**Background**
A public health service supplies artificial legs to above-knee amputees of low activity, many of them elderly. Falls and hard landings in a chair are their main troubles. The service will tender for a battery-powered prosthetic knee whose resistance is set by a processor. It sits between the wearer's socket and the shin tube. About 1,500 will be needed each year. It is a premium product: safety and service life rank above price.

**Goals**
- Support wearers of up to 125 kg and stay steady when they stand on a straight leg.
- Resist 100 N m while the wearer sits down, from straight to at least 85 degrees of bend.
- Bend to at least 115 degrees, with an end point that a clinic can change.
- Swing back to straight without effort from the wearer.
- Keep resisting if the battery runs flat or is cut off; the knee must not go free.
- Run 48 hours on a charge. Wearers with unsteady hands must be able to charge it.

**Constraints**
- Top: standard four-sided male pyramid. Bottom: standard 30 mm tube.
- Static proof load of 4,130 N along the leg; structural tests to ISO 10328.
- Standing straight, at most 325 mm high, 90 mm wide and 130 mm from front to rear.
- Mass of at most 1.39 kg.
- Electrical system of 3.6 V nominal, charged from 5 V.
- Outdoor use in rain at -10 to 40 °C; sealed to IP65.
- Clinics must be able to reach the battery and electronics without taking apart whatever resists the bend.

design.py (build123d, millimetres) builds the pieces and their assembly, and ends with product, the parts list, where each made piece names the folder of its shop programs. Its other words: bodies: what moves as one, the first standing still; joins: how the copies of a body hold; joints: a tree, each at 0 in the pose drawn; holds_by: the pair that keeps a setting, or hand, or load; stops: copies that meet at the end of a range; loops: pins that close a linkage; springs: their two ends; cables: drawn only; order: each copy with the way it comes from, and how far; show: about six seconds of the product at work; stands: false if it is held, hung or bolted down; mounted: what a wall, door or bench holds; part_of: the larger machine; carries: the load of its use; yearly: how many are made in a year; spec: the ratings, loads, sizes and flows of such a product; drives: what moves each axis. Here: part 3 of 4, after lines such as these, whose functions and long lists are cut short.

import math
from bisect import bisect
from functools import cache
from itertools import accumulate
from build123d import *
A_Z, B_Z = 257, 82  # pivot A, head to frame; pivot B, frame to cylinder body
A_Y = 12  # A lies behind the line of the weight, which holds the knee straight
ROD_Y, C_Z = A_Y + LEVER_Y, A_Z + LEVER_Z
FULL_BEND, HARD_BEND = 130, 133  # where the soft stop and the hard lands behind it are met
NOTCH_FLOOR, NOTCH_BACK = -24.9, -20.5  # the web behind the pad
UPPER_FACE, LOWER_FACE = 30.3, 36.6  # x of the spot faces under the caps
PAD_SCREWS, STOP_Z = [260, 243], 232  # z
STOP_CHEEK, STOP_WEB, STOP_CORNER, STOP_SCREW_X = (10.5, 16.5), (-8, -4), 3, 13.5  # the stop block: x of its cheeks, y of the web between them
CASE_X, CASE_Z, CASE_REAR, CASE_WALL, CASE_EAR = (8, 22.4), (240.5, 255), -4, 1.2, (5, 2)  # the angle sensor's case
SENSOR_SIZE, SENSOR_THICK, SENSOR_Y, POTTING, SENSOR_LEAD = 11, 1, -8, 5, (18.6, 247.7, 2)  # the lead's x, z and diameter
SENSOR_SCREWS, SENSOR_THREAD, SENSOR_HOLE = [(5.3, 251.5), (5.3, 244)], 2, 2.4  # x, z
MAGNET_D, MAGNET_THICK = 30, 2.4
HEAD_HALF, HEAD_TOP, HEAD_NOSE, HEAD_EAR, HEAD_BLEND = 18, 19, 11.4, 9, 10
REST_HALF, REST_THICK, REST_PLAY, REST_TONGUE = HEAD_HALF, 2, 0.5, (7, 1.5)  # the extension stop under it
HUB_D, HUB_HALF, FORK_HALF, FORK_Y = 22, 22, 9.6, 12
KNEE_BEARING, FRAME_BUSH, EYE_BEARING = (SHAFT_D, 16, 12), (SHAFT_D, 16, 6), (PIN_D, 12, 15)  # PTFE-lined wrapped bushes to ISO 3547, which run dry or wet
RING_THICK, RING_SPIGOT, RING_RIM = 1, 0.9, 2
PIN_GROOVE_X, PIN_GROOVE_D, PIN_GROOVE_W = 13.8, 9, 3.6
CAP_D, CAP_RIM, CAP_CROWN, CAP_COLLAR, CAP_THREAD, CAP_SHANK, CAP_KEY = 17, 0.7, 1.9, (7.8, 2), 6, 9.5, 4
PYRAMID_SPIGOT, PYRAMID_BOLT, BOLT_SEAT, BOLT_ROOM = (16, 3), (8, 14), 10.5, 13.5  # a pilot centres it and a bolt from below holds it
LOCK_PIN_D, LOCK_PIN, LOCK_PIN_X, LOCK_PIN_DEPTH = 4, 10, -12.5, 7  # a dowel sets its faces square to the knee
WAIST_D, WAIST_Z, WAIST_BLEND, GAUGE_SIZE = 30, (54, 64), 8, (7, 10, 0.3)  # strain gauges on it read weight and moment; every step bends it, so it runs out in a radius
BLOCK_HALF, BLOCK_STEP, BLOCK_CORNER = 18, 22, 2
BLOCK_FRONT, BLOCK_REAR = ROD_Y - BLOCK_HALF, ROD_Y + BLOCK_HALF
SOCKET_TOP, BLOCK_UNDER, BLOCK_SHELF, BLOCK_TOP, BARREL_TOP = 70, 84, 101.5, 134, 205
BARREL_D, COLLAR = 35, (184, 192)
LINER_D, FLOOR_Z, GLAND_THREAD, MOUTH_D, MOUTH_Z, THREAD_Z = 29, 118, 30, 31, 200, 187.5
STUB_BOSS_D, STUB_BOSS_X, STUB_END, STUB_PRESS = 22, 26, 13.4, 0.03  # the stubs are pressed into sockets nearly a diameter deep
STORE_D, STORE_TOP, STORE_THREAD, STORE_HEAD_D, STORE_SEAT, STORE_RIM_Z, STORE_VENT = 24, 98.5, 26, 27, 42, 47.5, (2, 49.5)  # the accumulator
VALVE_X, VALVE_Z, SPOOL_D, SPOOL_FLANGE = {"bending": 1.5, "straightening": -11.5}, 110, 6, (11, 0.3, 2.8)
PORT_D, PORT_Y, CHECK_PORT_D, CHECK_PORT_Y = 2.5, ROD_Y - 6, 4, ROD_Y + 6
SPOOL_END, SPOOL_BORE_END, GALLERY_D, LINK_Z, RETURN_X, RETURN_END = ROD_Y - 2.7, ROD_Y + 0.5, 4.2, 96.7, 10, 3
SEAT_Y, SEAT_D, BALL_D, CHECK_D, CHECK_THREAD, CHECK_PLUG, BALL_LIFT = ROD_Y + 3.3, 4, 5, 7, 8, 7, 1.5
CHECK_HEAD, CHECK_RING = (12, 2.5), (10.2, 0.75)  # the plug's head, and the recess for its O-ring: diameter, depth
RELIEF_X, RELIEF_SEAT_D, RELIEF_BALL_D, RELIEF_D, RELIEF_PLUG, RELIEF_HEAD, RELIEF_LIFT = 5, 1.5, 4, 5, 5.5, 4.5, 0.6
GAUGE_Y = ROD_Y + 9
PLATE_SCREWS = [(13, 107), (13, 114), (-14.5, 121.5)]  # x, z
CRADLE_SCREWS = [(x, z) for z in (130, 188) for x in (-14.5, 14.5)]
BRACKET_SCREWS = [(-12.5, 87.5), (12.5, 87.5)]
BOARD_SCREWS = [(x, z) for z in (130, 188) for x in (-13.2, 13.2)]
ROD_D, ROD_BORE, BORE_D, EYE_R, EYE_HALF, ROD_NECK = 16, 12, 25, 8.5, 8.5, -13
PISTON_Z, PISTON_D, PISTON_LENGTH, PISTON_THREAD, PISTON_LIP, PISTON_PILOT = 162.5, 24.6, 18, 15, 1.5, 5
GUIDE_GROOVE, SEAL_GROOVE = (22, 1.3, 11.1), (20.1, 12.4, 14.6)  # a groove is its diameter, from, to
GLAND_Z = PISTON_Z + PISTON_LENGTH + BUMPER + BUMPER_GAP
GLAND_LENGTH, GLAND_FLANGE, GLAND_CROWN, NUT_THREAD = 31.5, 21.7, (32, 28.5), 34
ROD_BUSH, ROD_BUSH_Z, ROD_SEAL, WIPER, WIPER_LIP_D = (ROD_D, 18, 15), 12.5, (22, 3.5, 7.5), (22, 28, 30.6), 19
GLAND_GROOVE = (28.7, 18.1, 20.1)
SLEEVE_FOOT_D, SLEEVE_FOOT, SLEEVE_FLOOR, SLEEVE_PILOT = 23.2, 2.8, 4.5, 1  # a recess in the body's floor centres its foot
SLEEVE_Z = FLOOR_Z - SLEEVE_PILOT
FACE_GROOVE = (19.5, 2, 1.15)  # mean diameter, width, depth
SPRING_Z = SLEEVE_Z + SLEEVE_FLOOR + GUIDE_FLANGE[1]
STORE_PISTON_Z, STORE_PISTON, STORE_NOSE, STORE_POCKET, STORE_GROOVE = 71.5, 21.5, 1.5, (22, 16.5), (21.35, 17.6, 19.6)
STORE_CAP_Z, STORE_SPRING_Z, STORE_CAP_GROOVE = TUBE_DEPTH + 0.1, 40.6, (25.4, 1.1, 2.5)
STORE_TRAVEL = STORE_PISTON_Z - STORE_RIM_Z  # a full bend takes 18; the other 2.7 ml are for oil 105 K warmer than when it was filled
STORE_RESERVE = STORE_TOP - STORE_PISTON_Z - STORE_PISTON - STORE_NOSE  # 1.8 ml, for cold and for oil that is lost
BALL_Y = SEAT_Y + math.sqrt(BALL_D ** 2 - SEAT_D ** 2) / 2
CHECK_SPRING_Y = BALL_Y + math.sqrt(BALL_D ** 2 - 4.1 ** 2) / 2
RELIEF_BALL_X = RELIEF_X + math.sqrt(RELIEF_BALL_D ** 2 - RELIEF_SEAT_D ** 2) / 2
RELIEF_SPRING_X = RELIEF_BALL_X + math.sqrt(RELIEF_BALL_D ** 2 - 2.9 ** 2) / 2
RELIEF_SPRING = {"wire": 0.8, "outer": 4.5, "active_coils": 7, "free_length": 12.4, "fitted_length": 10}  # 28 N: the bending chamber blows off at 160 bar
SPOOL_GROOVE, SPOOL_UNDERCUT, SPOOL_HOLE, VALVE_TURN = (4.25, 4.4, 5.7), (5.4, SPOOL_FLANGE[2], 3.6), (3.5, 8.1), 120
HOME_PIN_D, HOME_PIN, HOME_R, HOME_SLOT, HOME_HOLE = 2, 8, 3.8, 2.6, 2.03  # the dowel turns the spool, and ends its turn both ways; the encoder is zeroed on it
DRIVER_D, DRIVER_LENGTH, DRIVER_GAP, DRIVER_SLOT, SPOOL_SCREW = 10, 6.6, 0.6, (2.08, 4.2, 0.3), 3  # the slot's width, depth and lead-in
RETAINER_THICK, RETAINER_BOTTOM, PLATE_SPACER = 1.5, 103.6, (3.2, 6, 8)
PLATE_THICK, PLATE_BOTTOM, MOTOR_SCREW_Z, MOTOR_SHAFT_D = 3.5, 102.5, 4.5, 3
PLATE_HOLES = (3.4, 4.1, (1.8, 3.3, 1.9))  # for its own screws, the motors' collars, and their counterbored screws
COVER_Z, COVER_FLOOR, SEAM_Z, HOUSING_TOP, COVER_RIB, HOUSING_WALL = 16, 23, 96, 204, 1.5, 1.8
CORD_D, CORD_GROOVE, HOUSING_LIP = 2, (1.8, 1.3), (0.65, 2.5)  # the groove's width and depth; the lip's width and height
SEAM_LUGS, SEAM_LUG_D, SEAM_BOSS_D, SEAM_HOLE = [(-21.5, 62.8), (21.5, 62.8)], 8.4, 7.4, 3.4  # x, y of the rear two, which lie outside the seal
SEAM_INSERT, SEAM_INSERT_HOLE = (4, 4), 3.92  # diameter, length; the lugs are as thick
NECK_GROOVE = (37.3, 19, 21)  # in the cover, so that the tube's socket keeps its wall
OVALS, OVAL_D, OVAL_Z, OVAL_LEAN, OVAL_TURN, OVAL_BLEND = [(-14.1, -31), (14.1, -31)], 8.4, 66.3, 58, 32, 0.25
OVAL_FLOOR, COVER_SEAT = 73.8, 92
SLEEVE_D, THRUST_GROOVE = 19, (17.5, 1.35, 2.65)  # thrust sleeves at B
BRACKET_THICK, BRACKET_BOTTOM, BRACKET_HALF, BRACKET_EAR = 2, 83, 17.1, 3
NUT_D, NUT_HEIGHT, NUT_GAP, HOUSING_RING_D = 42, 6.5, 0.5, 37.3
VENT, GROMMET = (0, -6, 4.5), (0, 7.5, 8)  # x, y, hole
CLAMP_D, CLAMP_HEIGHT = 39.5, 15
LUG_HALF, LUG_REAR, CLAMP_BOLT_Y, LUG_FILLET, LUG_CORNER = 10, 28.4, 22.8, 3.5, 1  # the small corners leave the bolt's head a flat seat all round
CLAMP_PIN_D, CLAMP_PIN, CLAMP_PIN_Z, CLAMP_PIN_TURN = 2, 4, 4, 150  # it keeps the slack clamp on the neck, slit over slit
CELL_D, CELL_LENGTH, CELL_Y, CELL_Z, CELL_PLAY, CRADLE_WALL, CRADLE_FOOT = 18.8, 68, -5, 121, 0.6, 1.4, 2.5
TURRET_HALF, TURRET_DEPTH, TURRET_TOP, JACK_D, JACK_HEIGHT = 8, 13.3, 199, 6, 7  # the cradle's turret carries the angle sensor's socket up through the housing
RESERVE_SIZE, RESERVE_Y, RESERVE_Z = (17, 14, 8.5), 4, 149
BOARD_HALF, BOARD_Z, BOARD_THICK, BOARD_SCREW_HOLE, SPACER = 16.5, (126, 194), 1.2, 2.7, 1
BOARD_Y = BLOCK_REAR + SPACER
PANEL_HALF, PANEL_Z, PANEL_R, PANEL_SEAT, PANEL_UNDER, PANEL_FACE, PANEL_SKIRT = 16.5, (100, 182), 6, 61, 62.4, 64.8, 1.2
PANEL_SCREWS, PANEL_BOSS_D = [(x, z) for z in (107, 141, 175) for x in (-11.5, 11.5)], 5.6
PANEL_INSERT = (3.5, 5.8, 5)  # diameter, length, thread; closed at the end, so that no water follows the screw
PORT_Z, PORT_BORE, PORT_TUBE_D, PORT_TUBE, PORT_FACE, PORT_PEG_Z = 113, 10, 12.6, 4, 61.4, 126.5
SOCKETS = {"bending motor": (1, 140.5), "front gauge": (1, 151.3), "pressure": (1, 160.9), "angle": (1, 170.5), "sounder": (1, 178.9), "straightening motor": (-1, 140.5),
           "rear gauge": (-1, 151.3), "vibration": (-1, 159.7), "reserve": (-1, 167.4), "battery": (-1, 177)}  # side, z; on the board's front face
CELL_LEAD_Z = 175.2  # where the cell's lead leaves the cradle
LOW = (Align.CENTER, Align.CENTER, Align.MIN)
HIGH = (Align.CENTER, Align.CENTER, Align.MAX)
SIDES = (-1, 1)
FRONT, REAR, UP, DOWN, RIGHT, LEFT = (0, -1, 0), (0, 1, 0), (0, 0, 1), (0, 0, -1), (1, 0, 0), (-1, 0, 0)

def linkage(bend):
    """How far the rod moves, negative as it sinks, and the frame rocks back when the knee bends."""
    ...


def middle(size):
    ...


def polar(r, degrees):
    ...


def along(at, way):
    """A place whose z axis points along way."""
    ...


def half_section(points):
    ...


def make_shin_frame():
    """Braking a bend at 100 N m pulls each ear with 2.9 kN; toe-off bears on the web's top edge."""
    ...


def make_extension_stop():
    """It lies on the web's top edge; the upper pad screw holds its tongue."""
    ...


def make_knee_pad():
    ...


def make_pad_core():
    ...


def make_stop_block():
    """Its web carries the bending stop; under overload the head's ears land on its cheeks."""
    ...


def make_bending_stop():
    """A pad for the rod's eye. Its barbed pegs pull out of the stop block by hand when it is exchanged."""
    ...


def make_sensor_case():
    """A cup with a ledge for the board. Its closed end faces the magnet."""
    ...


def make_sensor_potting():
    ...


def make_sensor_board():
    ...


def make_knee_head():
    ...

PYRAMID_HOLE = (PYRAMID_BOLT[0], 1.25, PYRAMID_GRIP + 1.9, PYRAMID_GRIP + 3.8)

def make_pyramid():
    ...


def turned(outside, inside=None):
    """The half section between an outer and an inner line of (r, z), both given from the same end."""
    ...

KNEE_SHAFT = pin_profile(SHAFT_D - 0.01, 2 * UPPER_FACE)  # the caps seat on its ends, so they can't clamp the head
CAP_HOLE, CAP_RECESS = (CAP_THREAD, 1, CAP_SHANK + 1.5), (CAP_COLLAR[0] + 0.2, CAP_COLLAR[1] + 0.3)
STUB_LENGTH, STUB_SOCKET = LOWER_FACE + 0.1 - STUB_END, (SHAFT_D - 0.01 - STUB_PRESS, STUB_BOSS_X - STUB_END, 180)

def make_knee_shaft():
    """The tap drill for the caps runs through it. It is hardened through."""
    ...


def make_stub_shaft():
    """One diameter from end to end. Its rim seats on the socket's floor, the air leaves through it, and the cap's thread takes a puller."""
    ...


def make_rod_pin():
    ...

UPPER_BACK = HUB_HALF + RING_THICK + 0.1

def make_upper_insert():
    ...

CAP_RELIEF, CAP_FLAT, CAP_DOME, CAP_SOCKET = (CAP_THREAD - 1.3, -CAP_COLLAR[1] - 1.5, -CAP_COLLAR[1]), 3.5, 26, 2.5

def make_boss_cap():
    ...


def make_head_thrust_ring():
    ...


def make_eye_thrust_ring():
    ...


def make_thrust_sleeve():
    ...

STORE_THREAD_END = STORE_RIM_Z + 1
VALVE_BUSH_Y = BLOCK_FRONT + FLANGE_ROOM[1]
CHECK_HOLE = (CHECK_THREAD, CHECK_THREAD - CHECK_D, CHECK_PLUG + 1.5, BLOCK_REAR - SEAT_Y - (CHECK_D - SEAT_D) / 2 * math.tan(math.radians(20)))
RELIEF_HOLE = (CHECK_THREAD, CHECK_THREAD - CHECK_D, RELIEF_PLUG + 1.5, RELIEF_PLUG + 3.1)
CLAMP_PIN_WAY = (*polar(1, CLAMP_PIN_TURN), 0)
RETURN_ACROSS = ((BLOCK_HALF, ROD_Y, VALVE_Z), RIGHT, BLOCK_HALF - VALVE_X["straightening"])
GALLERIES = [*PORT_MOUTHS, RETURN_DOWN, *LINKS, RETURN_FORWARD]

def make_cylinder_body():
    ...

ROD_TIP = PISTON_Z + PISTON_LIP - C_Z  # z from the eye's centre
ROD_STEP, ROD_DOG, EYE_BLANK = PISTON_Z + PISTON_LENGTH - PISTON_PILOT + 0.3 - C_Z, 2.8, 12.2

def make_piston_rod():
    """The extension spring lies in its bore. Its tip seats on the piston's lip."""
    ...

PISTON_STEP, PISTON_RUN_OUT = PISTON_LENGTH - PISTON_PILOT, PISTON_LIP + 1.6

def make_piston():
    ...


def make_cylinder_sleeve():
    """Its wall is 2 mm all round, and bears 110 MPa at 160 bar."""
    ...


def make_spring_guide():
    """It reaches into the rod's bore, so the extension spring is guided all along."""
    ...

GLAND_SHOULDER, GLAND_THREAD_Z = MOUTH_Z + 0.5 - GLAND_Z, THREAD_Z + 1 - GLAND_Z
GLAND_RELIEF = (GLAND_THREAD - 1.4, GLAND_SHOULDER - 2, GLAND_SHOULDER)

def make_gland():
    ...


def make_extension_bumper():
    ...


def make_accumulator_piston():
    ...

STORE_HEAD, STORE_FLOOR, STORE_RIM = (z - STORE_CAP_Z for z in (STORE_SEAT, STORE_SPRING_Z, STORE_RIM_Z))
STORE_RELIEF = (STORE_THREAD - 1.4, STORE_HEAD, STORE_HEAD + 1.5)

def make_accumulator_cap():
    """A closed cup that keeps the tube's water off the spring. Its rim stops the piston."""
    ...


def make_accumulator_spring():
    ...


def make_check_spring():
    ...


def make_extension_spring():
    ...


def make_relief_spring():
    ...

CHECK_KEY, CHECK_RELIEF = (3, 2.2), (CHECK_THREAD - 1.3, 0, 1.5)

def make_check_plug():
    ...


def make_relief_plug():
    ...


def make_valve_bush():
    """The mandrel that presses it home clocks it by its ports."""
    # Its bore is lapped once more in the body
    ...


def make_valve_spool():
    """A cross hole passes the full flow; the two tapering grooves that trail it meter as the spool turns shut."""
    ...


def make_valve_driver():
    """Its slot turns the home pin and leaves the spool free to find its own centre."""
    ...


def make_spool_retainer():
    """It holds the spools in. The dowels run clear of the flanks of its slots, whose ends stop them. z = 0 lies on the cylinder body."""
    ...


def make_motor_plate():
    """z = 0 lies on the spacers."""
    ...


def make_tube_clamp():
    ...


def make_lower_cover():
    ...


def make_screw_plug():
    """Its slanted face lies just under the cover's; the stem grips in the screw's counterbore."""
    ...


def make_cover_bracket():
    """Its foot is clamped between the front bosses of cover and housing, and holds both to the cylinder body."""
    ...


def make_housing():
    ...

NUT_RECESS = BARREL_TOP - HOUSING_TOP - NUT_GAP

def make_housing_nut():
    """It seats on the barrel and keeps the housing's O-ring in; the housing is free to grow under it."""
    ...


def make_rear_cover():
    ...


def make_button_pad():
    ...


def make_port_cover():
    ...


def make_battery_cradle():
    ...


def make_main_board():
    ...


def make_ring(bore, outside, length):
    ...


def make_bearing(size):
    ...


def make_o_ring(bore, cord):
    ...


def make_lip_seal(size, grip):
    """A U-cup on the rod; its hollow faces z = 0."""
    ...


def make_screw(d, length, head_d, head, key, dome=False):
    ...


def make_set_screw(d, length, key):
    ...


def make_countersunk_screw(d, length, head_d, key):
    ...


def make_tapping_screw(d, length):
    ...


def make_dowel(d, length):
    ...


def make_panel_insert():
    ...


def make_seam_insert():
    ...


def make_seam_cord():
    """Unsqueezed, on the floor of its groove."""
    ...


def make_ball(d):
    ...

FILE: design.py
def make_valve_motor():
    """Gearbox, motor and encoder, behind the face at z = 0."""
    with BuildPart() as part:
        Box(12, 10, 9, align=HIGH)
        with BuildSketch(Plane.XY.offset(-9)):
            Circle(6)
            Rectangle(12, 10, mode=Mode.INTERSECT)
        extrude(amount=-15)
        with Locations((0, 0, -24)):
            Box(12, 10, 2, align=HIGH)
            Cylinder(4.5, 5, align=HIGH)
        Cylinder(2, 0.7, align=LOW)
        Cylinder(MOTOR_SHAFT_D / 2 + 0.03, 8, mode=Mode.SUBTRACT)
        with Locations(*[(s * MOTOR_SCREW_Z, 0, 0) for s in SIDES]):
            Cylinder(0.8, 3.2, align=HIGH, mode=Mode.SUBTRACT)
    return part.part


def make_motor_shaft():
    with BuildPart() as part:
        with Locations((0, 0, -3.95)):
            Cylinder(MOTOR_SHAFT_D / 2, 13.95, align=LOW)
        with Locations((2, 0, 2)):
            Box(2, 4, 8, align=LOW, mode=Mode.SUBTRACT)
    return part.part


def make_cell():
    with BuildPart() as part:
        Cylinder(CELL_D / 2, CELL_LENGTH, align=LOW)
        chamfer(part.edges().filter_by(GeomType.CIRCLE), 0.5)
    return part.part


def make_cell_pad():
    with BuildPart() as part:
        Box(12, 16.5, 30)
    return part.part


def make_disc(d, height):
    with BuildPart() as part:
        Cylinder(d / 2, height, align=LOW)
    return part.part


def make_pressure_sensor():
    with BuildPart() as part:
        with BuildSketch():
            RegularPolygon(4, 6, major_radius=False)
        extrude(amount=5.5)
        Cylinder(2.5, 5, align=HIGH)
    return part.part


def make_charge_port():
    with BuildPart() as part:
        Cylinder(PORT_BORE / 2 - 0.02, 6, align=HIGH)
        with Locations(*[(0, s * 2, 0) for s in SIDES]):
            Cylinder(0.8, 0.2, align=LOW)
    return part.part


def make_strain_gauge():
    width, length, thick = GAUGE_SIZE
    with BuildPart() as part:
        with BuildSketch():
            Circle(WAIST_D / 2 + thick)
            Circle(WAIST_D / 2 + 0.02, mode=Mode.SUBTRACT)
            Rectangle(width, WAIST_D, align=(Align.CENTER, Align.MIN), mode=Mode.INTERSECT)
        extrude(amount=length / 2, both=True)
    return part.part


def make_reserve_capacitor():
    with BuildPart() as part:
        Box(*RESERVE_SIZE, align=LOW)
        fillet(part.edges().filter_by(Axis.Y), 3)
    return part.part


def make_sensor_socket():
    """z = 0 lies on the cradle's turret; the plain barrel passes the grommet."""
    with BuildPart() as part:
        revolve(turned([(2.5, -5), (2.5, 0), (4, 0), (4, 1.5), (JACK_D / 2, 1.5), (JACK_D / 2, JACK_HEIGHT - 0.4), (JACK_D / 2 - 0.3, JACK_HEIGHT), (2.5, JACK_HEIGHT), (2.5, JACK_HEIGHT + 3.5)]))
    return part.part


def make_socket_nut():
    with BuildPart() as part:
        with BuildSketch():
            RegularPolygon(4, 6, major_radius=False)
            Circle(2.5, mode=Mode.SUBTRACT)
        extrude(amount=2.7)
    return part.part


def make_sensor_plug():
    with BuildPart() as part:
        Cylinder(3.3, 12, align=LOW)
        with Locations(along((0, 0, 9), RIGHT)):
            Cone(2.6, 1.8, 10, align=LOW)
        Cylinder(2.5, 4.5, align=LOW, mode=Mode.SUBTRACT)
    return part.part


def make_grommet(hole_d, bore):
    """Flanges on both sides of the housing's wall; with no bore it is the membrane vent."""
    d = hole_d / 2
    with BuildPart() as part:
        revolve(half_section([(bore / 2, 1.2), (d + 0.5, 1.2), (d + 1, 0), (d + 0.1, 0), (d + 0.1, -HOUSING_WALL), (d + 0.5, -HOUSING_WALL), (d - 0.2, -HOUSING_WALL - 1.2), (bore / 2, -HOUSING_WALL - 1.2)]))
    return part.part


RETAINER_Y = BLOCK_FRONT - RETAINER_THICK

PLATE_REAR = RETAINER_Y - PLATE_SPACER[2]
PLATE_Y, DRIVER_Y = PLATE_REAR - PLATE_THICK, RETAINER_Y - DRIVER_GAP - DRIVER_LENGTH
ALERT_Y, ALERT_Z = ROD_Y, 125  # the vibration motor
SOUNDER_Z = CELL_Z + CELL_LENGTH + CELL_PLAY + CRADLE_WALL - (BLOCK_FRONT - CELL_Y) * math.tan(math.radians(1))  # on the cradle, under the membrane
JACK_Z = TURRET_TOP - (BLOCK_FRONT - GROMMET[1]) * math.tan(math.radians(1))
RESERVE_X = -CELL_D / 2 - 0.1 - CRADLE_WALL - (RESERVE_Y - CELL_Y) * math.tan(math.radians(1))

if __name__ == "__main__":
    on_rod = lambda z: Location((0, ROD_Y, z))
    on_board = lambda at: Plane(at, x_dir=LEFT, z_dir=REAR).location
    pair = lambda x, y, z, way=1: [along((s * x, y, z), (s * way, 0, 0)) for s in SIDES]
    valves = lambda y, way=REAR: [along((x, y, VALVE_Z), way) for x in VALVE_X.values()]
    on_plate = lambda y: Plane((0, y, VALVE_Z), x_dir=RIGHT, z_dir=FRONT).location
    on_relief = lambda x, way=RIGHT: along((x, ROD_Y, LINK_Z), way)
    on_turret = lambda z: Location((0, GROMMET[1], JACK_Z), (1, 0, 0)) * Location((0, 0, z))
    m3_screw, boss_cap, plug = make_screw(3, 8, 5.5, 3, 2.5), make_boss_cap(), make_screw(5, 5, 8, 2.5, 2.5)
    assembly = Compound(children=[
        Location() * make_cylinder_body(),  # Cylinder body-1
        Location() * make_tube_clamp(),  # Tube clamp-1
        along((LUG_HALF, CLAMP_BOLT_Y, CLAMP_HEIGHT / 2), RIGHT) * make_screw(6, 20, 10, 6, 5),  # Clamp bolt-1
        along((*polar(CLAMP_D / 2 - 0.1 - CLAMP_PIN, CLAMP_PIN_TURN), CLAMP_PIN_Z), CLAMP_PIN_WAY) * make_dowel(CLAMP_PIN_D + 0.04, CLAMP_PIN),  # Clamp pin-1
        *[Location((0, 0, middle(WAIST_Z)), (0, 0, turn)) * make_strain_gauge() for turn in (180, 0)],  # Strain gauge
        Location((0, 0, STORE_PISTON_Z)) * make_accumulator_piston(),  # Accumulator piston-1
        Location((0, 0, STORE_PISTON_Z + middle(STORE_GROOVE))) * make_o_ring(21.3, 1.5),  # Accumulator O-ring-1
        Location((0, 0, STORE_SPRING_Z)) * make_accumulator_spring(),  # Accumulator spring-1
        Location((0, 0, STORE_CAP_Z)) * make_accumulator_cap(),  # Accumulator cap-1
        Location((0, 0, STORE_CAP_Z + middle(STORE_CAP_GROOVE))) * make_o_ring(25.4, 1),  # Cap O-ring-1
        *[place * make_ball(BALL_D) for place in valves(BALL_Y)],  # Check ball
        *[place * make_check_spring() for place in valves(BLOCK_REAR - CHECK_PLUG, FRONT)],  # Check spring
        *[place * make_check_plug() for place in valves(BLOCK_REAR, FRONT)],  # Check plug
        on_relief(RELIEF_BALL_X) * make_ball(RELIEF_BALL_D),  # Relief ball-1
        on_relief(RELIEF_SPRING_X) * make_relief_spring(),  # Relief spring-1
        on_relief(BLOCK_HALF, LEFT) * make_relief_plug(),  # Relief plug-1
        *[place * make_o_ring(8, 1) for place in [*valves(BLOCK_REAR - CHECK_RING[1] / 2), on_relief(BLOCK_HALF - CHECK_RING[1] / 2)]],  # Plug O-ring
        *[along(at, way) * plug for at, way, _ in GALLERIES],  # Gallery plug
        along(*RETURN_ACROSS[:2]) * plug,  # Fill plug-1
        along((BLOCK_HALF, GAUGE_Y, VALVE_Z), RIGHT) * make_pressure_sensor(),  # Pressure sensor-1
        *[place * make_valve_bush() for place in valves(VALVE_BUSH_Y)],  # Valve bush
        *[place * make_valve_spool() for place in valves(BLOCK_FRONT)],  # Valve spool
        *[place * make_o_ring(4.2, 1) for place in valves(BLOCK_FRONT + middle(SPOOL_GROOVE))],  # Spool O-ring
        *[along((x, BLOCK_FRONT + SPOOL_FLANGE[2] - 0.1, VALVE_Z - HOME_R), FRONT) * make_dowel(HOME_PIN_D, HOME_PIN) for x in VALVE_X.values()],  # Home pin
        on_plate(BLOCK_FRONT) * make_spool_retainer(),  # Spool retainer-1
        *[place * make_valve_driver() for place in valves(DRIVER_Y)],  # Valve driver
        *[Location((x, DRIVER_Y + SPOOL_SCREW, VALVE_Z + 4)) * make_set_screw(2, 3, 0.9) for x in VALVE_X.values()],  # Spool screw
        *[place * make_valve_motor() for place in valves(PLATE_Y)],  # Valve motor
        *[place * make_motor_shaft() for place in valves(PLATE_Y)],  # Motor shaft
        on_plate(PLATE_REAR) * make_motor_plate(),  # Motor plate-1
        *[along((x, PLATE_REAR - PLATE_HOLES[2][2], VALVE_Z + s * MOTOR_SCREW_Z), REAR) * make_screw(1.6, 4, 3, 1.6, 1.5) for x in VALVE_X.values() for s in SIDES],  # Motor screw
        *[along((x, PLATE_REAR, z), REAR) * make_ring(*PLATE_SPACER) for x, z in PLATE_SCREWS],  # Plate spacer
        *[along((x, PLATE_Y, z), FRONT) * make_screw(3, 18, 5.5, 3, 2.5) for x, z in PLATE_SCREWS],  # Plate screw
        on_rod(SLEEVE_Z) * make_cylinder_sleeve(),  # Cylinder sleeve-1
        on_rod(SLEEVE_Z + FACE_GROOVE[2] / 2) * make_o_ring(18, 1.5),  # Sleeve O-ring-1
        on_rod(SLEEVE_Z + SLEEVE_FLOOR) * make_spring_guide(),  # Spring guide-1
        on_rod(SPRING_Z) * make_extension_spring(),  # Extension spring-1
        on_rod(GLAND_Z) * make_gland(),  # Gland-1
        on_rod(GLAND_Z + ROD_BUSH_Z) * make_bearing(ROD_BUSH),  # Rod bush-1
        on_rod(GLAND_Z + ROD_SEAL[1]) * make_lip_seal(ROD_SEAL, 0.2),  # Rod seal-1
        along((0, ROD_Y, GLAND_Z + WIPER[2]), DOWN) * make_lip_seal(WIPER, 0.15),  # Wiper-1
        on_rod(GLAND_Z + middle(GLAND_GROOVE)) * make_o_ring(28.5, 1.5),  # Gland O-ring-1
        on_rod(C_Z) * make_piston_rod(),  # Piston rod-1
        on_rod(PISTON_Z) * make_piston(),  # Piston-1
        on_rod(PISTON_Z + GUIDE_GROOVE[1] + 0.05) * make_ring(GUIDE_GROOVE[0], BORE_D - 0.04, GUIDE_GROOVE[2] - GUIDE_GROOVE[1] - 0.1),  # Guide band-1
        on_rod(PISTON_Z + SEAL_GROOVE[1] + 0.2) * make_ring(SEAL_GROOVE[0], BORE_D + 0.6, SEAL_GROOVE[2] - SEAL_GROOVE[1] - 0.4),  # Piston seal-1
        on_rod(PISTON_Z + PISTON_LENGTH) * make_extension_bumper(),  # Extension bumper-1
        along((-EYE_BEARING[2] / 2, ROD_Y, C_Z), RIGHT) * make_bearing(EYE_BEARING),  # Eye bearing-1
        *[place * make_eye_thrust_ring() for place in pair(EYE_HALF + RING_THICK, ROD_Y, C_Z, -1)],  # Eye thrust ring
        Location((0, A_Y, A_Z)) * make_knee_head(),  # Knee head-1
        Location((0, 0, A_Z + HEAD_TOP)) * make_pyramid(),  # Pyramid-1
        Location((LOCK_PIN_X, 0, A_Z + HEAD_TOP - LOCK_PIN_DEPTH)) * make_dowel(LOCK_PIN_D, LOCK_PIN),  # Pyramid pin-1
        along((0, 0, A_Z + BOLT_SEAT), DOWN) * make_screw(*PYRAMID_BOLT, 13, 5, 5),  # Pyramid bolt-1
        along((-HEAD_HALF, ROD_Y, C_Z), RIGHT) * make_rod_pin(),  # Rod pin-1
        Location((PIN_GROOVE_X, ROD_Y, C_Z + PIN_GROOVE_D / 2 + 4)) * make_set_screw(4, 4, 2),  # Pin screw-1
        *[place * make_bearing(KNEE_BEARING) for place in pair(HUB_HALF - 1, A_Y, A_Z, -1)],  # Knee bearing
        *[place * make_head_thrust_ring() for place in pair(HUB_HALF + RING_THICK, A_Y, A_Z, -1)],  # Head thrust ring
        along((HEAD_HALF, A_Y, A_Z), RIGHT) * make_ring(HUB_D + 0.1, MAGNET_D, MAGNET_THICK),  # Ring magnet-1
        Location() * make_shin_frame(),  # Shin frame-1
        *[place * make_upper_insert() for place in pair(UPPER_BACK, A_Y, A_Z)],  # Upper insert
        *[place * make_bearing(FRAME_BUSH) for place in pair(LOWER_FACE, 0, B_Z, -1)],  # Frame bush
        along((-KNEE_SHAFT[-1][1] / 2, A_Y, A_Z), RIGHT) * make_knee_shaft(),  # Knee shaft-1
        *[place * make_stub_shaft() for place in pair(STUB_END, 0, B_Z)],  # Stub shaft
        *[place * boss_cap for place in pair(UPPER_FACE, A_Y, A_Z) + pair(STUB_END + STUB_LENGTH, 0, B_Z)],  # Boss cap
        *[place * make_thrust_sleeve() for place in pair(STUB_BOSS_X, 0, B_Z)],  # Thrust sleeve
        *[place * make_o_ring(17.5, 1) for place in pair(STUB_BOSS_X + middle(THRUST_GROOVE), 0, B_Z)],  # Pivot O-ring
        Location() * make_knee_pad(),  # Knee pad-1
        Location() * make_pad_core(),  # Pad core-1
        Location() * make_extension_stop(),  # Extension stop-1
        *[along((0, NOTCH_BACK + under, z), REAR) * make_tapping_screw(2.9, 13) for z, under in zip(PAD_SCREWS, (REST_TONGUE[1], 0))],  # Pad screw
        Location((0, 0, STOP_Z)) * make_stop_block(),  # Stop block-1
        *[along((s * STOP_SCREW_X, NOTCH_FLOOR + 0.04, STOP_Z), FRONT) * make_countersunk_screw(3, 10, 6.7, 2) for s in SIDES],  # Stop screw
        Location((0, 0, STOP_Z)) * make_bending_stop(),  # Bending stop-1
        Location() * make_sensor_case(),  # Sensor case-1
        on_board((middle(CASE_X), SENSOR_Y, middle(CASE_Z))) * make_sensor_board(),  # Sensor board-1
        Location() * make_sensor_potting(),  # Sensor potting-1
        *[along((x, NOTCH_BACK + CASE_EAR[1], z), REAR) * make_screw(SENSOR_THREAD, 6, 3.8, 2, 1.5) for x, z in SENSOR_SCREWS],  # Sensor screw
        on_turret(0) * make_sensor_socket(),  # Sensor socket-1
        on_turret(-CRADLE_WALL - 2.7) * make_socket_nut(),  # Socket nut-1
        on_turret(JACK_HEIGHT) * make_sensor_plug(),  # Sensor plug-1
        Location((RESERVE_X, RESERVE_Y, RESERVE_Z), (0, 0, 1)) * along((0, 0, 0), LEFT) * make_reserve_capacitor(),  # Reserve capacitor-1
        Location((0, CELL_Y, CELL_Z)) * make_cell(),  # Battery-1
        Location((0, (CELL_Y + CELL_D / 2 + ROD_Y - BARREL_D / 2) / 2, BLOCK_TOP + 16)) * make_cell_pad(),  # Battery pad-1
        Location() * make_battery_cradle(),  # Battery cradle-1
        *[along((x, BLOCK_FRONT - CRADLE_FOOT, z), FRONT) * m3_screw for x, z in CRADLE_SCREWS],  # Cradle screw
        on_board((0, BOARD_Y, sum(BOARD_Z) / 2)) * make_main_board(),  # Main board-1
        *[along((x, BLOCK_REAR, z), REAR) * make_ring(BOARD_SCREW_HOLE, 5, SPACER) for x, z in BOARD_SCREWS],  # Board spacer
        *[along((x, BOARD_Y + BOARD_THICK, z), REAR) * make_screw(2.5, 6, 4.7, 1.4, 1.5, True) for x, z in BOARD_SCREWS],  # Board screw
        Location((0, CELL_Y, SOUNDER_Z), (1, 0, 0)) * make_disc(12, 3),  # Sounder-1
        along((-BLOCK_HALF, ALERT_Y, ALERT_Z), LEFT) * make_disc(10, 3),  # Vibration motor-1
        Location() * make_cover_bracket(),  # Cover bracket-1
        *[along((x, -BLOCK_HALF - BRACKET_THICK, z), FRONT) * m3_screw for x, z in BRACKET_SCREWS],  # Bracket screw
        Location() * make_lower_cover(),  # Lower cover-1
        Location((0, 0, middle(NECK_GROOVE))) * make_o_ring(34.8, 1.5),  # Neck O-ring-1
        *[along((x, y, COVER_SEAT), DOWN) * make_screw(3, 10, 5.5, 3, 2.5) for x, y in OVALS],  # Cover screw
        *[Location((x, y, OVAL_FLOOR), (0, 0, math.copysign(OVAL_TURN, x))) * make_screw_plug() for x, y in OVALS],  # Screw plug
        Location() * make_seam_cord(),  # Housing gasket-1
        Location() * make_housing(),  # Housing-1
        *[place * make_seam_insert() for place in [*[along((x, y, SEAM_Z + BRACKET_THICK), DOWN) for x, y in OVALS], *[Location((x, y, SEAM_Z)) for x, y in SEAM_LUGS]]],  # Seam insert
        *[Location((x, y, SEAM_Z + SEAM_INSERT[1])) * m3_screw for x, y in SEAM_LUGS],  # Lug screw
        on_rod(HOUSING_TOP - 1) * make_o_ring(35, 1.5),  # Housing O-ring-1
        on_rod(HOUSING_TOP + NUT_GAP) * make_housing_nut(),  # Housing nut-1
        Location((*VENT[:2], HOUSING_TOP)) * make_grommet(VENT[2], 0),  # Vent-1
        Location((*GROMMET[:2], HOUSING_TOP)) * make_grommet(GROMMET[2], JACK_D - 0.3),  # Grommet-1
        Location() * make_button_pad(),  # Button pad-1
        Location() * make_rear_cover(),  # Rear cover-1
        *[along((x, PANEL_UNDER, z), REAR) * make_panel_insert() for x, z in PANEL_SCREWS],  # Panel insert
        *[along((x, PANEL_FACE, z), REAR) * make_countersunk_screw(2, 6, 4.5, 1.3) for x, z in PANEL_SCREWS],  # Panel screw
        along((0, PORT_FACE, PORT_Z), REAR) * make_charge_port(),  # Charge port-1
        Location() * make_port_cover(),  # Port cover-1
    ])


def made(name, material, finish, **more):
    return {name: {"folder": name.lower().replace(" ", "_"), "material": material, "finish": finish, **more}}


def bought(name, kind, finish=None, material=None, **more):
    return {name: {"bought": kind, **({"finish": finish} if finish else {}), **({"material": material} if material else {}), **more}}


def thread(male, d, pitch, start, end, x=0, y=0):
    return {"male": male, "d": d, "pitch": pitch, "from": [x, y, start], "to": [x, y, end]}


def thread_in(d, pitch, mouth, way, start, end):
    """A tapped hole that runs in from its mouth, against way."""
    return {"male": False, "d": d, "pitch": pitch, **{key: [round(p - depth * w, 2) for p, w in zip(mouth, way)] for key, depth in (("from", start), ("to", end))}}


def copies(name, count=2):
    return [f"{name}-{k + 1}" for k in range(count)]


def put(names, way=None, travel=None, **more):
    return {"put": [names] if isinstance(names, str) else names, **({"from": way, "travel": travel} if way else {}), **more}


def both_sides(name, travel, first=1):
    return [put(f"{name}-{first}", LEFT, travel), put(f"{name}-{first + 1}", RIGHT, travel)]


def stance(bend, bending=0, straightening=0, way=0):
    """The joints at this bend of the knee: the accumulator takes the oil that the rod displaces, and the idle line's ball lifts to refill its chamber."""
    return {"knee": bend, "accumulator": round(linkage(bend)[0] * (ROD_D / STORE_D) ** 2, 1), "bending valve": bending, "straightening valve": straightening,
            "straightening check": BALL_LIFT * (way > 0), "bending check": BALL_LIFT * (way < 0)}


def lead(*points, d=2, **more):
    return {"d": d, **more, "finish": "black rubber", "through": [p if isinstance(p[0], str) else ["shin", *p] for p in points]}


def wires(count, *points):
    """Single wires, one above the other."""
    return [lead(*[[(x, y, z + k - (count - 1) / 2), way] for (x, y, z), way in points], d=0.9) for k in range(count)]


def socket(name):
    side, z = SOCKETS[name]
    return [(side * (BOARD_HALF - 0.5), BOARD_Y - 2.1, z), (-side, 0, 0)]


ALLOY, BLACK, MOTOR = "aluminium 7075-T6", "#1c1c1e plastic", "DC servo motor N20 3.6 V 0.35 W, geared 50:1, with magnetic encoder"
BLACK_ANODISED, GREY_ANODISED = "#2a2a2c anodised", "#3a3a3d anodised"
HARD_STEEL = "stainless steel 420"
FRONT_INSERTS, REAR_INSERTS = copies("Seam insert"), copies("Seam insert", 4)[2:]
TURRET_WAY = (0, *polar(1, 91))
STROKE = -min(linkage(bend)[0] for bend in range(FULL_BEND + 1))

product = {
    "name": "Microprocessor prosthetic knee",
    "yearly": 1500,
    "pieces": {
        **made("Cylinder body", ALLOY, GREY_ANODISED, threads=[
            thread(False, GLAND_THREAD, 1, MOUTH_Z, THREAD_Z, y=ROD_Y), thread(False, STORE_THREAD, 1, STORE_SEAT, STORE_THREAD_END),
            *[thread_in(CHECK_THREAD, 1, (x, BLOCK_REAR, VALVE_Z), REAR, CHECK_RING[1], CHECK_HOLE[2]) for x in VALVE_X.values()],
            thread_in(CHECK_THREAD, 1, (BLOCK_HALF, ROD_Y, LINK_Z), RIGHT, CHECK_RING[1], RELIEF_HOLE[2])]),
        **made("Tube clamp", ALLOY, BLACK_ANODISED),
        **made("Accumulator piston", ALLOY, GREY_ANODISED),
        **made("Accumulator spring", "spring steel", "zinc steel"),
        **made("Accumulator cap", ALLOY, GREY_ANODISED, threads=[thread(True, STORE_THREAD, 1, STORE_RELIEF[2], STORE_RIM)]),
        **made("Check spring", "stainless steel 304", "stainless steel"),
        **made("Check plug", "stainless steel 303", "stainless steel", threads=[thread(True, CHECK_THREAD, 1, CHECK_RELIEF[2], CHECK_PLUG)]),
        **made("Relief spring", "spring steel", "steel"),
        **made("Relief plug", "stainless steel 303", "stainless steel", threads=[thread(True, CHECK_THREAD, 1, CHECK_RELIEF[2], RELIEF_PLUG)]),
        **made("Valve bush", HARD_STEEL, "stainless steel"),
        **made("Valve spool", HARD_STEEL, "stainless steel"),
        **made("Spool retainer", "stainless steel 304", "stainless steel"),
        **made("Valve driver", ALLOY, "aluminium"),
        **made("Motor plate", ALLOY, "aluminium"),
        **made("Cylinder sleeve", ALLOY, GREY_ANODISED),
        **made("Spring guide", "acetal (POM)", BLACK),
        **made("Extension spring", "spring steel", "steel"),
        **made("Gland", ALLOY, GREY_ANODISED, threads=[thread(True, GLAND_THREAD, 1, GLAND_THREAD_Z, GLAND_RELIEF[1]), thread(True, NUT_THREAD, 1, GLAND_FLANGE, GLAND_CROWN[1])]),
        **made("Piston rod", HARD_STEEL, "chrome", threads=[thread(True, PISTON_THREAD, 1, ROD_TIP + ROD_DOG, ROD_STEP)]),
        **made("Piston", ALLOY, GREY_ANODISED, threads=[thread(False, PISTON_THREAD, 1, PISTON_RUN_OUT, PISTON_STEP)]),
        **made("Extension bumper", "rubber NBR", "black rubber"),
        **made("Eye thrust ring", "acetal (POM)", BLACK),
        **made("Knee head", ALLOY, BLACK_ANODISED),
        **made("Pyramid", "titanium grade 5", GREY_ANODISED, threads=[thread_in(*PYRAMID_HOLE[:2], (0, 0, -PYRAMID_SPIGOT[1]), DOWN, 0, PYRAMID_HOLE[2])]),
        **made("Rod pin", HARD_STEEL, "stainless steel"),
        **made("Head thrust ring", "acetal (POM)", BLACK),
        **made("Shin frame", ALLOY, "#111112 paint"),
        **made("Upper insert", "titanium grade 2", GREY_ANODISED),
        **made("Knee shaft", HARD_STEEL, "stainless steel", threads=[thread_in(*CAP_HOLE[:2], (0, 0, z), way, CAP_RECESS[1], CAP_HOLE[2]) for z, way in ((0, DOWN), (KNEE_SHAFT[-1][1], UP))]),
        **made("Stub shaft", HARD_STEEL, "stainless steel", threads=[thread_in(*CAP_HOLE[:2], (0, 0, STUB_LENGTH), UP, CAP_RECESS[1], CAP_HOLE[2])]),
        **made("Boss cap", ALLOY, GREY_ANODISED, threads=[thread(True, CAP_THREAD, 1, -CAP_SHANK, CAP_RELIEF[1])]),
        **made("Thrust sleeve", "acetal (POM)", BLACK),
        **made("Knee pad", "TPU", "#2c2c2e plastic"),
        **made("Pad core", "PA6-GF30", BLACK),
        **made("Extension stop", "acetal (POM)", BLACK),
        **made("Stop block", ALLOY, BLACK_ANODISED),
        **made("Bending stop", "TPU", "black rubber"),
        **made("Sensor case", "PC-ABS", BLACK),
        **made("Sensor board", "FR4", "green plastic"),
        **made("Battery cradle", "PC-ABS V0", BLACK),
        **made("Main board", "FR4", "green plastic"),
        **made("Cover bracket", "aluminium 5052-H32", "aluminium"),
        **made("Lower cover", "PC-ABS", "#2c2c2e plastic"),
        **made("Screw plug", "rubber EPDM", "#38363a plastic"),
        **made("Housing", "PC-ABS", "#2c2c2e plastic"),
        **made("Housing nut", ALLOY, BLACK_ANODISED, threads=[thread(False, NUT_THREAD, 1, NUT_RECESS, NUT_HEIGHT)]),
        **made("Button pad", "silicone", "#8a8d90 plastic"),
        **made("Rear cover", "PC-ABS", BLACK),
        **made("Port cover", "silicone", "black rubber"),
        **bought("Clamp bolt", "ISO4762 M6x20", "blackened steel"),  # class 12.9, zinc flake, for 15 N m
        **{name: {"bought": "ISO4762 M3x8", "finish": "stainless steel"} for name in ("Cradle screw", "Bracket screw", "Lug screw")},
        **bought("Plate screw", "ISO4762 M3x18", "stainless steel"),
        **bought("Plate spacer", "aluminium spacer 3.2 x 6 x 8", "aluminium", "aluminium 6061-T6", grams=0.4),
        **bought("Stop screw", "ISO10642 M3x10", "stainless steel"),
        **bought("Pyramid bolt", "low-head cap screw DIN 7984 M8 x 14, class 10.9, zinc flake", "zinc steel", "alloy steel 42CrMo4", grams=8.5, threads=[thread(True, 8, 1.25, 0, -PYRAMID_BOLT[1])]),
        **bought("Cover screw", "ISO4762 M3x10", "stainless steel"),
        **bought("Motor screw", "ISO4762 M1.6x4"),
        **bought("Board screw", "ISO7380 M2.5x6"),
        **bought("Spool screw", "ISO4026 M2x3"),
        **bought("Pin screw", "ISO4026 M4x4", "stainless steel"),
        **{name: {"bought": "screw plug M5 x 5 with captive NBR face seal", "finish": "stainless steel", "material": "stainless steel 316", "grams": 1.6,
                  "threads": [thread(True, 5, 0.8, 0, -5)]} for name in ("Gallery plug", "Fill plug")},
        **bought("Pyramid pin", f"ISO2338 {LOCK_PIN_D}x{LOCK_PIN}", "stainless steel"),
        **bought("Home pin", f"ISO2338 {HOME_PIN_D}x{HOME_PIN}", "stainless steel"),
        **bought("Clamp pin", f"coiled spring pin ISO 8750 {CLAMP_PIN_D} x {CLAMP_PIN}, stainless", "stainless steel", "stainless spring steel 301", grams=0.07),

        **bought("Pad screw", "TAPPING 2.9x13", "stainless steel"),
        **bought("Sensor screw", "ISO4762 M2x6", "stainless steel"),
        **bought("Panel screw", "ISO10642 M2x6", "stainless steel"),
        **bought("Panel insert", "knurled heat-set insert M2, 3.5 x 5.8, closed end", "brass", "brass C360", grams=0.3, threads=[thread(False, 2, 0.4, 0, -PANEL_INSERT[2])]),
        **bought("Seam insert", f"INSERT M3x{SEAM_INSERT[1]}"),
        **bought("Housing gasket", f"endless ring of closed-cell NBR sponge cord, {CORD_D} x 274 round", "black rubber", "foam", grams=0.4),
        **bought("Board spacer", "nylon spacer 2.7 x 5 x 1", "white plastic", "PA6", grams=0.02),
        **bought("Check ball", f"BALL {BALL_D}"),
        **bought("Relief ball", f"BALL {RELIEF_BALL_D}"),
        **{name: {"bought": f"ORING {size}", "material": "rubber NBR"} for name, size in (
            ("Accumulator O-ring", "21.3x1.5"), ("Cap O-ring", "25.4x1"), ("Plug O-ring", "8x1"), ("Spool O-ring", "4.2x1"), ("Sleeve O-ring", "18x1.5"), ("Gland O-ring", "28.5x1.5"),
            ("Pivot O-ring", "17.5x1"), ("Neck O-ring", "34.8x1.5"), ("Housing O-ring", "35x1.5"))},
        **bought("Rod seal", "low-friction U-cup rod seal 16 x 22 x 4, PTFE-faced", "#2456a8 plastic", "rubber NBR", grams=0.7),
        **bought("Wiper", "snap-in rod wiper 16 x 22 x 2.6", "black rubber", "rubber NBR", grams=0.5),
        **bought("Piston seal", "piston seal 25 x 20.1 x 2.2, PTFE-faced", "#2456a8 plastic", "rubber NBR", grams=0.5),
        **bought("Guide band", "split fabric guide band 25 x 22 x 9.7", "#7a5a32 plastic", "phenolic laminate", grams=1.4, flexible=True),
        **{name: {"bought": "PTFE-lined wrapped bronze bush {} x {} x {}".format(*size), "finish": "bronze", "material": "phosphor bronze", "grams": grams}
           for name, size, grams in (("Rod bush", ROD_BUSH, 6), ("Frame bush", FRAME_BUSH, 2.1), ("Knee bearing", KNEE_BEARING, 4.2), ("Eye bearing", EYE_BEARING, 3.9))},
        **bought("Valve motor", MOTOR, "steel", "steel", grams=10.5, threads=[thread(False, 1.6, 0.35, 0, -3.2, x=s * MOTOR_SCREW_Z) for s in SIDES]),
        **bought("Motor shaft", MOTOR, "steel", "steel", grams=0.7),
        **bought("Pressure sensor", "pressure and temperature sensor M5 with captive face seal, 250 bar, 3.3 V", "stainless steel", "stainless steel 316", grams=3, threads=[thread(True, 5, 0.8, 0, -5)]),
        **bought("Ring magnet", "diametric ring magnet 30 x 22 x 2.4, epoxy coated", "blackened steel", "steel", grams=5.8),  # NdFeB
        **bought("Battery", "lithium-ion 18650 pack 3.6 V 3.4 Ah 12 Wh with protection and two thermistors", "#2456a8 plastic", "steel", grams=50),
        **bought("Reserve capacitor", "supercapacitor 0.47 F 5.5 V 0.4 ohm, 17 x 14 x 8.5", "#2456a8 plastic", "aluminium 1050-H14", grams=2.4),
        **bought("Strain gauge", "foil strain gauge sensor, full bridge 1000 ohm, 3.3 V, with its cover coat", "#b9772a plastic", "PET", grams=0.05),
        **bought("Sensor potting", "polyurethane potting resin, 0.7 ml", BLACK, "resin", grams=0.8),
        **bought("Sensor socket", "M5 panel socket, 4 poles, IP67, 60 V 1 A", "steel", "brass C360", grams=2, threads=[thread(True, 5, 0.5, 0, -5), thread(True, 5, 0.5, JACK_HEIGHT, JACK_HEIGHT + 3.5)]),
        **bought("Socket nut", "ISO4035 M5x0.5"),
        **bought("Sensor plug", "M5 angled plug, 4 poles, IP67, moulded on its lead", BLACK, "PBT-GF30", grams=1.5, threads=[thread(False, 5, 0.5, 0, 4.5)]),
        **bought("Battery pad", "self-adhesive insulating foam block 12 x 16.5 x 30", "black rubber", "foam", grams=0.6),
        **bought("Sounder", "piezo sounder 12 x 3, 3 V 5 mA", BLACK, "PBT-GF30", grams=0.6),
        **bought("Vibration motor", "coin vibration motor 10 x 3, 3 V 70 mA", "steel", "steel", grams=1),
        **bought("Charge port", "magnetic charging socket, 2 poles, 5 V 1 A", "brass", "brass C360", grams=2.5),
        **bought("Vent", "push-in acoustic membrane vent 4.5", "black rubber", "rubber NBR", grams=0.1),
        **bought("Grommet", "sealing grommet 6 x 8", "black rubber", "rubber NBR", grams=0.2),
    },
    "bodies": {
        "shin": ["Cylinder body-1"],
        "rod": ["Piston rod-1", "Piston-1", "Guide band-1", "Piston seal-1", "Extension bumper-1", "Eye bearing-1", *copies("Eye thrust ring")],
        "head": ["Knee head-1", "Pyramid-1", "Pyramid pin-1", "Pyramid bolt-1", "Rod pin-1", "Pin screw-1", "Ring magnet-1", *copies("Knee bearing"), *copies("Head thrust ring")],
        "frame": ["Shin frame-1", "Knee shaft-1", "Knee pad-1", "Pad core-1", "Extension stop-1", "Stop block-1", "Bending stop-1", "Sensor case-1", "Sensor board-1", "Sensor potting-1", *copies("Boss cap"),
                  *copies("Upper insert"), *copies("Frame bush"), *copies("Pad screw"), *copies("Stop screw"), *copies("Sensor screw")],
        "accumulator piston": ["Accumulator piston-1", "Accumulator O-ring-1"],
        **{f"{line} spool": [f"{name}-{k}" for name in ("Valve spool", "Spool O-ring", "Home pin", "Valve driver", "Spool screw", "Motor shaft")] for k, line in enumerate(VALVE_X, 1)},
        **{f"{line} ball": [f"Check ball-{k}"] for k, line in enumerate(VALVE_X, 1)},
        "relief ball": ["Relief ball-1"],
    },
    # The threads of piston, gland, pyramid bolt, boss caps and set screws are also locked with adhesive
    "joins": [
        ["Tube clamp-1", "Cylinder body-1", "clamp"], ["Clamp pin-1", "Tube clamp-1", "press"], ["Rod bush-1", "Gland-1", "press"], ["Eye bearing-1", "Piston rod-1", "press"],
        ["Spring guide-1", "Cylinder sleeve-1", "press"], ["Ring magnet-1", "Knee head-1", "glue"], ["Knee pad-1", "Pad core-1", "overmould"], ["Battery pad-1", "Cylinder body-1", "glue"],
        ["Sounder-1", "Battery cradle-1", "glue"], ["Reserve capacitor-1", "Battery cradle-1", "glue"], ["Vibration motor-1", "Cylinder body-1", "glue"], ["Charge port-1", "Rear cover-1", "glue"],
        ["Sensor potting-1", "Sensor case-1", "glue"], ["Sensor board-1", "Sensor potting-1", "glue"],
        ["Port cover-1", "Rear cover-1", "press"], ["Bending stop-1", "Stop block-1", "snap"], ["Pyramid pin-1", "Knee head-1", "press"],
        *[[insert, "Housing-1", "press"] for insert in copies("Panel insert", len(PANEL_SCREWS)) + FRONT_INSERTS],  # melted in by their knurls
        *[[insert, "Lower cover-1", "press"] for insert in REAR_INSERTS],
        *[[f"{name}-{k}", other.format(k), how] for k in (1, 2) for name, other, how in (
            ("Eye thrust ring", "Piston rod-1", "press"), ("Knee bearing", "Knee head-1", "press"), ("Head thrust ring", "Knee head-1", "press"),
            ("Upper insert", "Shin frame-1", "glue"), ("Frame bush", "Shin frame-1", "press"), ("Stub shaft", "Cylinder body-1", "press"), ("Valve bush", "Cylinder body-1", "press"),
            ("Strain gauge", "Cylinder body-1", "glue"),
            ("Thrust sleeve", "Stub shaft-{}", "press"), ("Screw plug", "Lower cover-1", "press"), ("Home pin", "Valve spool-{}", "glue"))],
    ],
    # The wearer's load bends the knee, the oil behind the valves brakes it, and the extension spring brings it back straight
    "joints": [
        {"name": "piston", "type": "slide", "on": "shin", "moves": "rod", "at": [0, ROD_Y, GLAND_Z + ROD_BUSH_Z + ROD_BUSH[2] / 2], "axis": UP, "range": [-round(STROKE + 0.1, 1), 0]},
        {"name": "knee", "type": "hinge", "on": "rod", "moves": "head", "at": [0, ROD_Y, C_Z], "axis": LEFT, "range": [0, FULL_BEND], "holds_by": "load"},
        {"name": "frame", "type": "hinge", "on": "shin", "moves": "frame", "at": [0, 0, B_Z], "axis": LEFT},  # the loop gives it a range of -1 to 9 degrees
        {"name": "accumulator", "type": "slide", "on": "shin", "moves": "accumulator piston", "at": [0, 0, STORE_PISTON_Z], "axis": UP, "range": [-STORE_TRAVEL, STORE_RESERVE], "holds_by": "load"},
        *[{"name": f"{line} valve", "type": "hinge", "on": "shin", "moves": f"{line} spool", "at": [x, PORT_Y, VALVE_Z], "axis": REAR, "range": [0, VALVE_TURN]} for line, x in VALVE_X.items()],
        *[{"name": f"{line} check", "type": "slide", "on": "shin", "moves": f"{line} ball", "at": [x, BALL_Y, VALVE_Z], "axis": REAR, "range": [0, BALL_LIFT], "holds_by": "load"} for line, x in VALVE_X.items()],
        {"name": "relief", "type": "slide", "on": "shin", "moves": "relief ball", "at": [RELIEF_BALL_X, ROD_Y, LINK_Z], "axis": RIGHT, "range": [0, RELIEF_LIFT], "holds_by": "load"},
    ],
    "loops": [{"between": ["frame", "head"], "at": [0, A_Y, A_Z], "axis": RIGHT}],
    # The stop for 130 degrees is fitted; a new knee comes with the one for 120. Under overload the stop block backs up the bending stop
    "stops": [{"joint": "knee", "at": 0, "between": ["Knee head-1", "Extension stop-1"]}, {"joint": "knee", "at": FULL_BEND, "between": ["Piston rod-1", "Bending stop-1"]},
              {"joint": "accumulator", "at": -STORE_TRAVEL, "between": ["Accumulator piston-1", "Accumulator cap-1"]},
              *[{"joint": f"{line} valve", "at": at, "between": [f"Home pin-{k}", "Spool retainer-1"]} for k, line in enumerate(VALVE_X, 1) for at in (0, VALVE_TURN)]],
    "springs": [{"copy": "Extension spring-1", "from": ["shin", [0, ROD_Y, SPRING_Z]], "to": ["rod", [0, ROD_Y, C_Z + ROD_NECK]]},
                {"copy": "Accumulator spring-1", "from": ["shin", [0, 0, STORE_SPRING_Z]], "to": ["accumulator piston", [0, 0, STORE_PISTON_Z + STORE_POCKET[1]]]},
                {"copy": "Relief spring-1", "from": ["shin", [RELIEF_SPRING_X + RELIEF_SPRING["fitted_length"], ROD_Y, LINK_Z]], "to": ["relief ball", [RELIEF_SPRING_X, ROD_Y, LINK_Z]]},
                *[{"copy": f"Check spring-{k}", "from": ["shin", [x, BLOCK_REAR - CHECK_PLUG, VALVE_Z]], "to": [f"{line} ball", [x, CHECK_SPRING_Y, VALVE_Z]]} for k, (line, x) in enumerate(VALVE_X.items(), 1)]],
    # The wearer bends the knee; only the valves are driven. Each motor gives 1.3 mN m at stall, through 50:1 at 70%, and runs at 1270 degrees a second unloaded.
    # The oil presses on a spool from two opposite sides, so it takes about 0.01 N m at any pressure, and goes from swing to stance in 0.05 s.
    "drives": [{"joint": f"{line} valve", "by": [f"Valve motor-{k}", f"Motor shaft-{k}"], "rated": 0.016, "peak": 0.045, "speed": 950} for k, line in enumerate(VALVE_X, 1)],
    # Rails: VBAT, 3.6 V from the cell, 1 A peak; 3V3 from the regulator, 60 mA; VBUS, 5 V 0.8 A from the charge port to the charger.
    # The top button or the charger switches 3V3 on, and the processor holds it. After a long press it turns the valves to stance resistance and lets go; off, the cell gives 15 uA.
    # Valve motors, 0.4 A each at stall: a DRV8837 bridge each, with their encoders on the processor; cables 1 and 2.
    # Cell, with one thermistor for the charger and one for the processor: cable 3. Reserve capacitor: VBAT through a diode, cable 4.
    # Angle sensor: 3V3 through 100 ohms and an I2C bus of its own, cable 5 to its plug and cable 6 from the socket. Oil pressure and temperature: 3V3 and two analogue inputs, cable 7.
    # Strain gauges: 3V3 and a channel each of the bridge converter, cables 8 and 9. Sounder and vibration motor: a transistor each, wires 10 to 13. Charge port: wires 14 and 15.
    # Cables 3, 4 and 6 each have a plug that no other lead has: JST GH of 5 poles, JST GH of 3 poles, and Molex Pico-Clasp of 4 poles.
    # There is no brake coil and no stop button. When VBAT falls under 3.2 V, cell or oil run hot, a sensor fails or the watchdog resets it,
    # the processor turns the valves to stance resistance and sounds; with the cell cut off, the reserve holds 0.3 C for a turn that takes 0.03 C.
    "cables": [
        lead([(1.5, -22, 116), (0.4, 0, 1)], [(10, -17.5, 122.5), (1, 0.9, 0.3)], [(18, -6, 125), (0.5, 1, 0.2)], [(23, 18, 133), (0, 1, 0.3)], [(22.8, 44, 140), (0, 1, 0.1)], socket("bending motor"), d=1.8, cores=6),
        lead([(-11.5, -22, 116), (0, 0.3, 1)], [(-15.5, -14, 123), (-0.5, 1, 0.4)], [(-21, -1, 126), (-0.2, 1, 0.3)], [(-23, 18, 133), (0, 1, 0.3)], [(-22.8, 44, 140), (0, 1, 0.1)], socket("straightening motor"), d=1.8, cores=6),
        lead([(-6.6, 1.8, CELL_LEAD_Z), (-1, 1, 0)], [(-13, 9, CELL_LEAD_Z), (-1, 1, 0)], [(-20.5, 28, CELL_LEAD_Z), REAR], [(-20.8, 45, SOCKETS["battery"][1]), REAR], socket("battery"), d=1.8, cores=4),
        lead([(-15.3, RESERVE_Y, RESERVE_Z + RESERVE_SIZE[0] / 2), UP], [(-17.5, 13, 166), (-0.3, 1, 0.1)], [(-20.5, 30, SOCKETS["reserve"][1]), REAR], [(-20.8, 46, SOCKETS["reserve"][1]), REAR], socket("reserve"), d=1.5, cores=2),
        lead(["frame", (SENSOR_LEAD[0], SENSOR_Y, SENSOR_LEAD[1]), FRONT], ["frame", (SENSOR_LEAD[0], SENSOR_Y - POTTING, SENSOR_LEAD[1]), FRONT], ["frame", (SENSOR_LEAD[0], -18.8, CASE_Z[0]), DOWN],
             ["frame", (20.5, -17.5, 228), (0.3, 0.3, -1)], [(24, -3, 216), (0, 1, -0.3)], [(18, 7, 215), (-1, 0.3, 0)], [(10, GROMMET[1] - 0.3, JACK_Z + JACK_HEIGHT + 9), LEFT], cores=4),
        lead([(0, GROMMET[1], JACK_Z - 5), DOWN], [(1.5, 9, 180), (0.3, 0.1, -1)], [(11, 10.5, 170.5), (1, 0.4, 0)], [(20.5, 28, 170.5), REAR], [(20.8, 46, 170.5), REAR], socket("angle"), d=1.5, cores=4),
        lead([(21, GAUGE_Y, VALVE_Z + 4.4), UP], [(20, 42, 128), UP], [(19.8, 41, 154), (0, 0.1, 1)], [(20.8, 47, 160.9), REAR], socket("pressure"), d=1.2, cores=4),
        lead([(3.4, -15.2, 59), (1, 0.2, 0)], [(16, -7, 61), (0.6, 1, 0.1)], [(20.5, 12, 68), (0.1, 1, 0.9)], [(20.5, 21, 100), UP], [(20, 26, 138), (0, 0.5, 1)], [(21, 46, 151.3), REAR], socket("front gauge"), d=1.2, cores=4),
        lead([(-3.4, 15.2, 59), (-1, 0, 0)], [(-16, 15, 63), (-1, 0.2, 0.7)], [(-20.5, 19, 80), UP], [(-20.5, 21, 110), UP], [(-20, 26, 138), (0, 0.5, 1)], [(-21, 46, 151.3), REAR], socket("rear gauge"), d=1.2, cores=4),
        *wires(2, [(6, CELL_Y, SOUNDER_Z + 1.5), RIGHT], [(15, 0, 192), (0.5, 0.8, -0.2)], [(20.3, 18, 183), (0, 1, -0.4)], [(20.3, 46, 178.9), REAR], socket("sounder")),
        *wires(2, [(-19.5, ALERT_Y + 4.8, ALERT_Z), REAR], [(-19.3, 43, 136), UP], [(-19.5, 43, 155), (0, 0.2, 1)], [(-20.5, 48, 159.7), REAR], socket("vibration")),
        # the charge port's wires lie in a loop, so that they can be plugged in through the window with the rear cover in the hand
        *[lead([(s * 5, 56.6, PORT_Z), (s, 0, -0.5)], [(s * 9, 56.6, 103), DOWN], [(s * 12, 56.4, 99.5), (s, 0, 0)], [(s * 15, 56, 104), UP], [(s * 12, 56.2, 118), (-s, 0, 1)],
               [(s * 4, 56, 120.5), (-s, 0, 0.2)], [(s / 2, BOARD_Y + BOARD_THICK + 1.5, BOARD_Z[0]), UP], d=0.9) for s in SIDES],
    ],
    # To reach cell, main board and valves: undo the sensor's plug, pull the rod pin, swing frame and head forward about B, take off the rear cover and the housing nut,
    # undo the four screws of the seam, and lift the housing.
    "order": [
        put("Cylinder body-1"), put(copies("Valve bush"), FRONT, 40), put("Strain gauge-1", FRONT, 10), put("Strain gauge-2", REAR, 10),
        put(copies("Check ball"), REAR, 20), put(copies("Check spring"), REAR, 20), put(copies("Plug O-ring"), REAR, 5), put(copies("Check plug"), REAR, 15),
        put("Relief ball-1", RIGHT, 20), put("Relief spring-1", RIGHT, 20), put("Plug O-ring-3", RIGHT, 5), put("Relief plug-1", RIGHT, 12),
        *[put([f"Gallery plug-{k}" for k, (_, own, _) in enumerate(GALLERIES, 1) if own == way], way, 10) for way in (DOWN, REAR)], put("Pressure sensor-1", RIGHT, 10),
        {"group": "accumulator", "steps": [put("Accumulator piston-1"), put("Accumulator O-ring-1", UP, 12)]}, put("@accumulator", DOWN, 100),
        *[{"group": f"spool {k}", "steps": [put(f"Valve spool-{k}"), put(f"Home pin-{k}", FRONT, 6), put(f"Spool O-ring-{k}", REAR, 14)]} for k in (1, 2)],
        put("@spool 1", FRONT, 40), put("@spool 2", FRONT, 40), put("Spool retainer-1", FRONT, 20), put(copies("Plate spacer", 3), FRONT, 20),
        {"group": "motors", "steps": [
            put("Motor plate-1"), put(["Valve motor-1", "Motor shaft-1"], FRONT, 15), put(["Valve motor-2", "Motor shaft-2"], FRONT, 15), put(copies("Motor screw", 4), REAR, 10),
            put(copies("Valve driver"), REAR, 12), put(copies("Spool screw"), UP, 8)]},
        put("@motors", FRONT, 50), put(copies("Plate screw", 3), FRONT, 50),
        {"group": "sleeve", "steps": [put("Cylinder sleeve-1"), put("Spring guide-1", UP, 70), put("Sleeve O-ring-1", DOWN, 5)]},
        put("@sleeve", UP, 95), put("Extension spring-1", UP, 95),
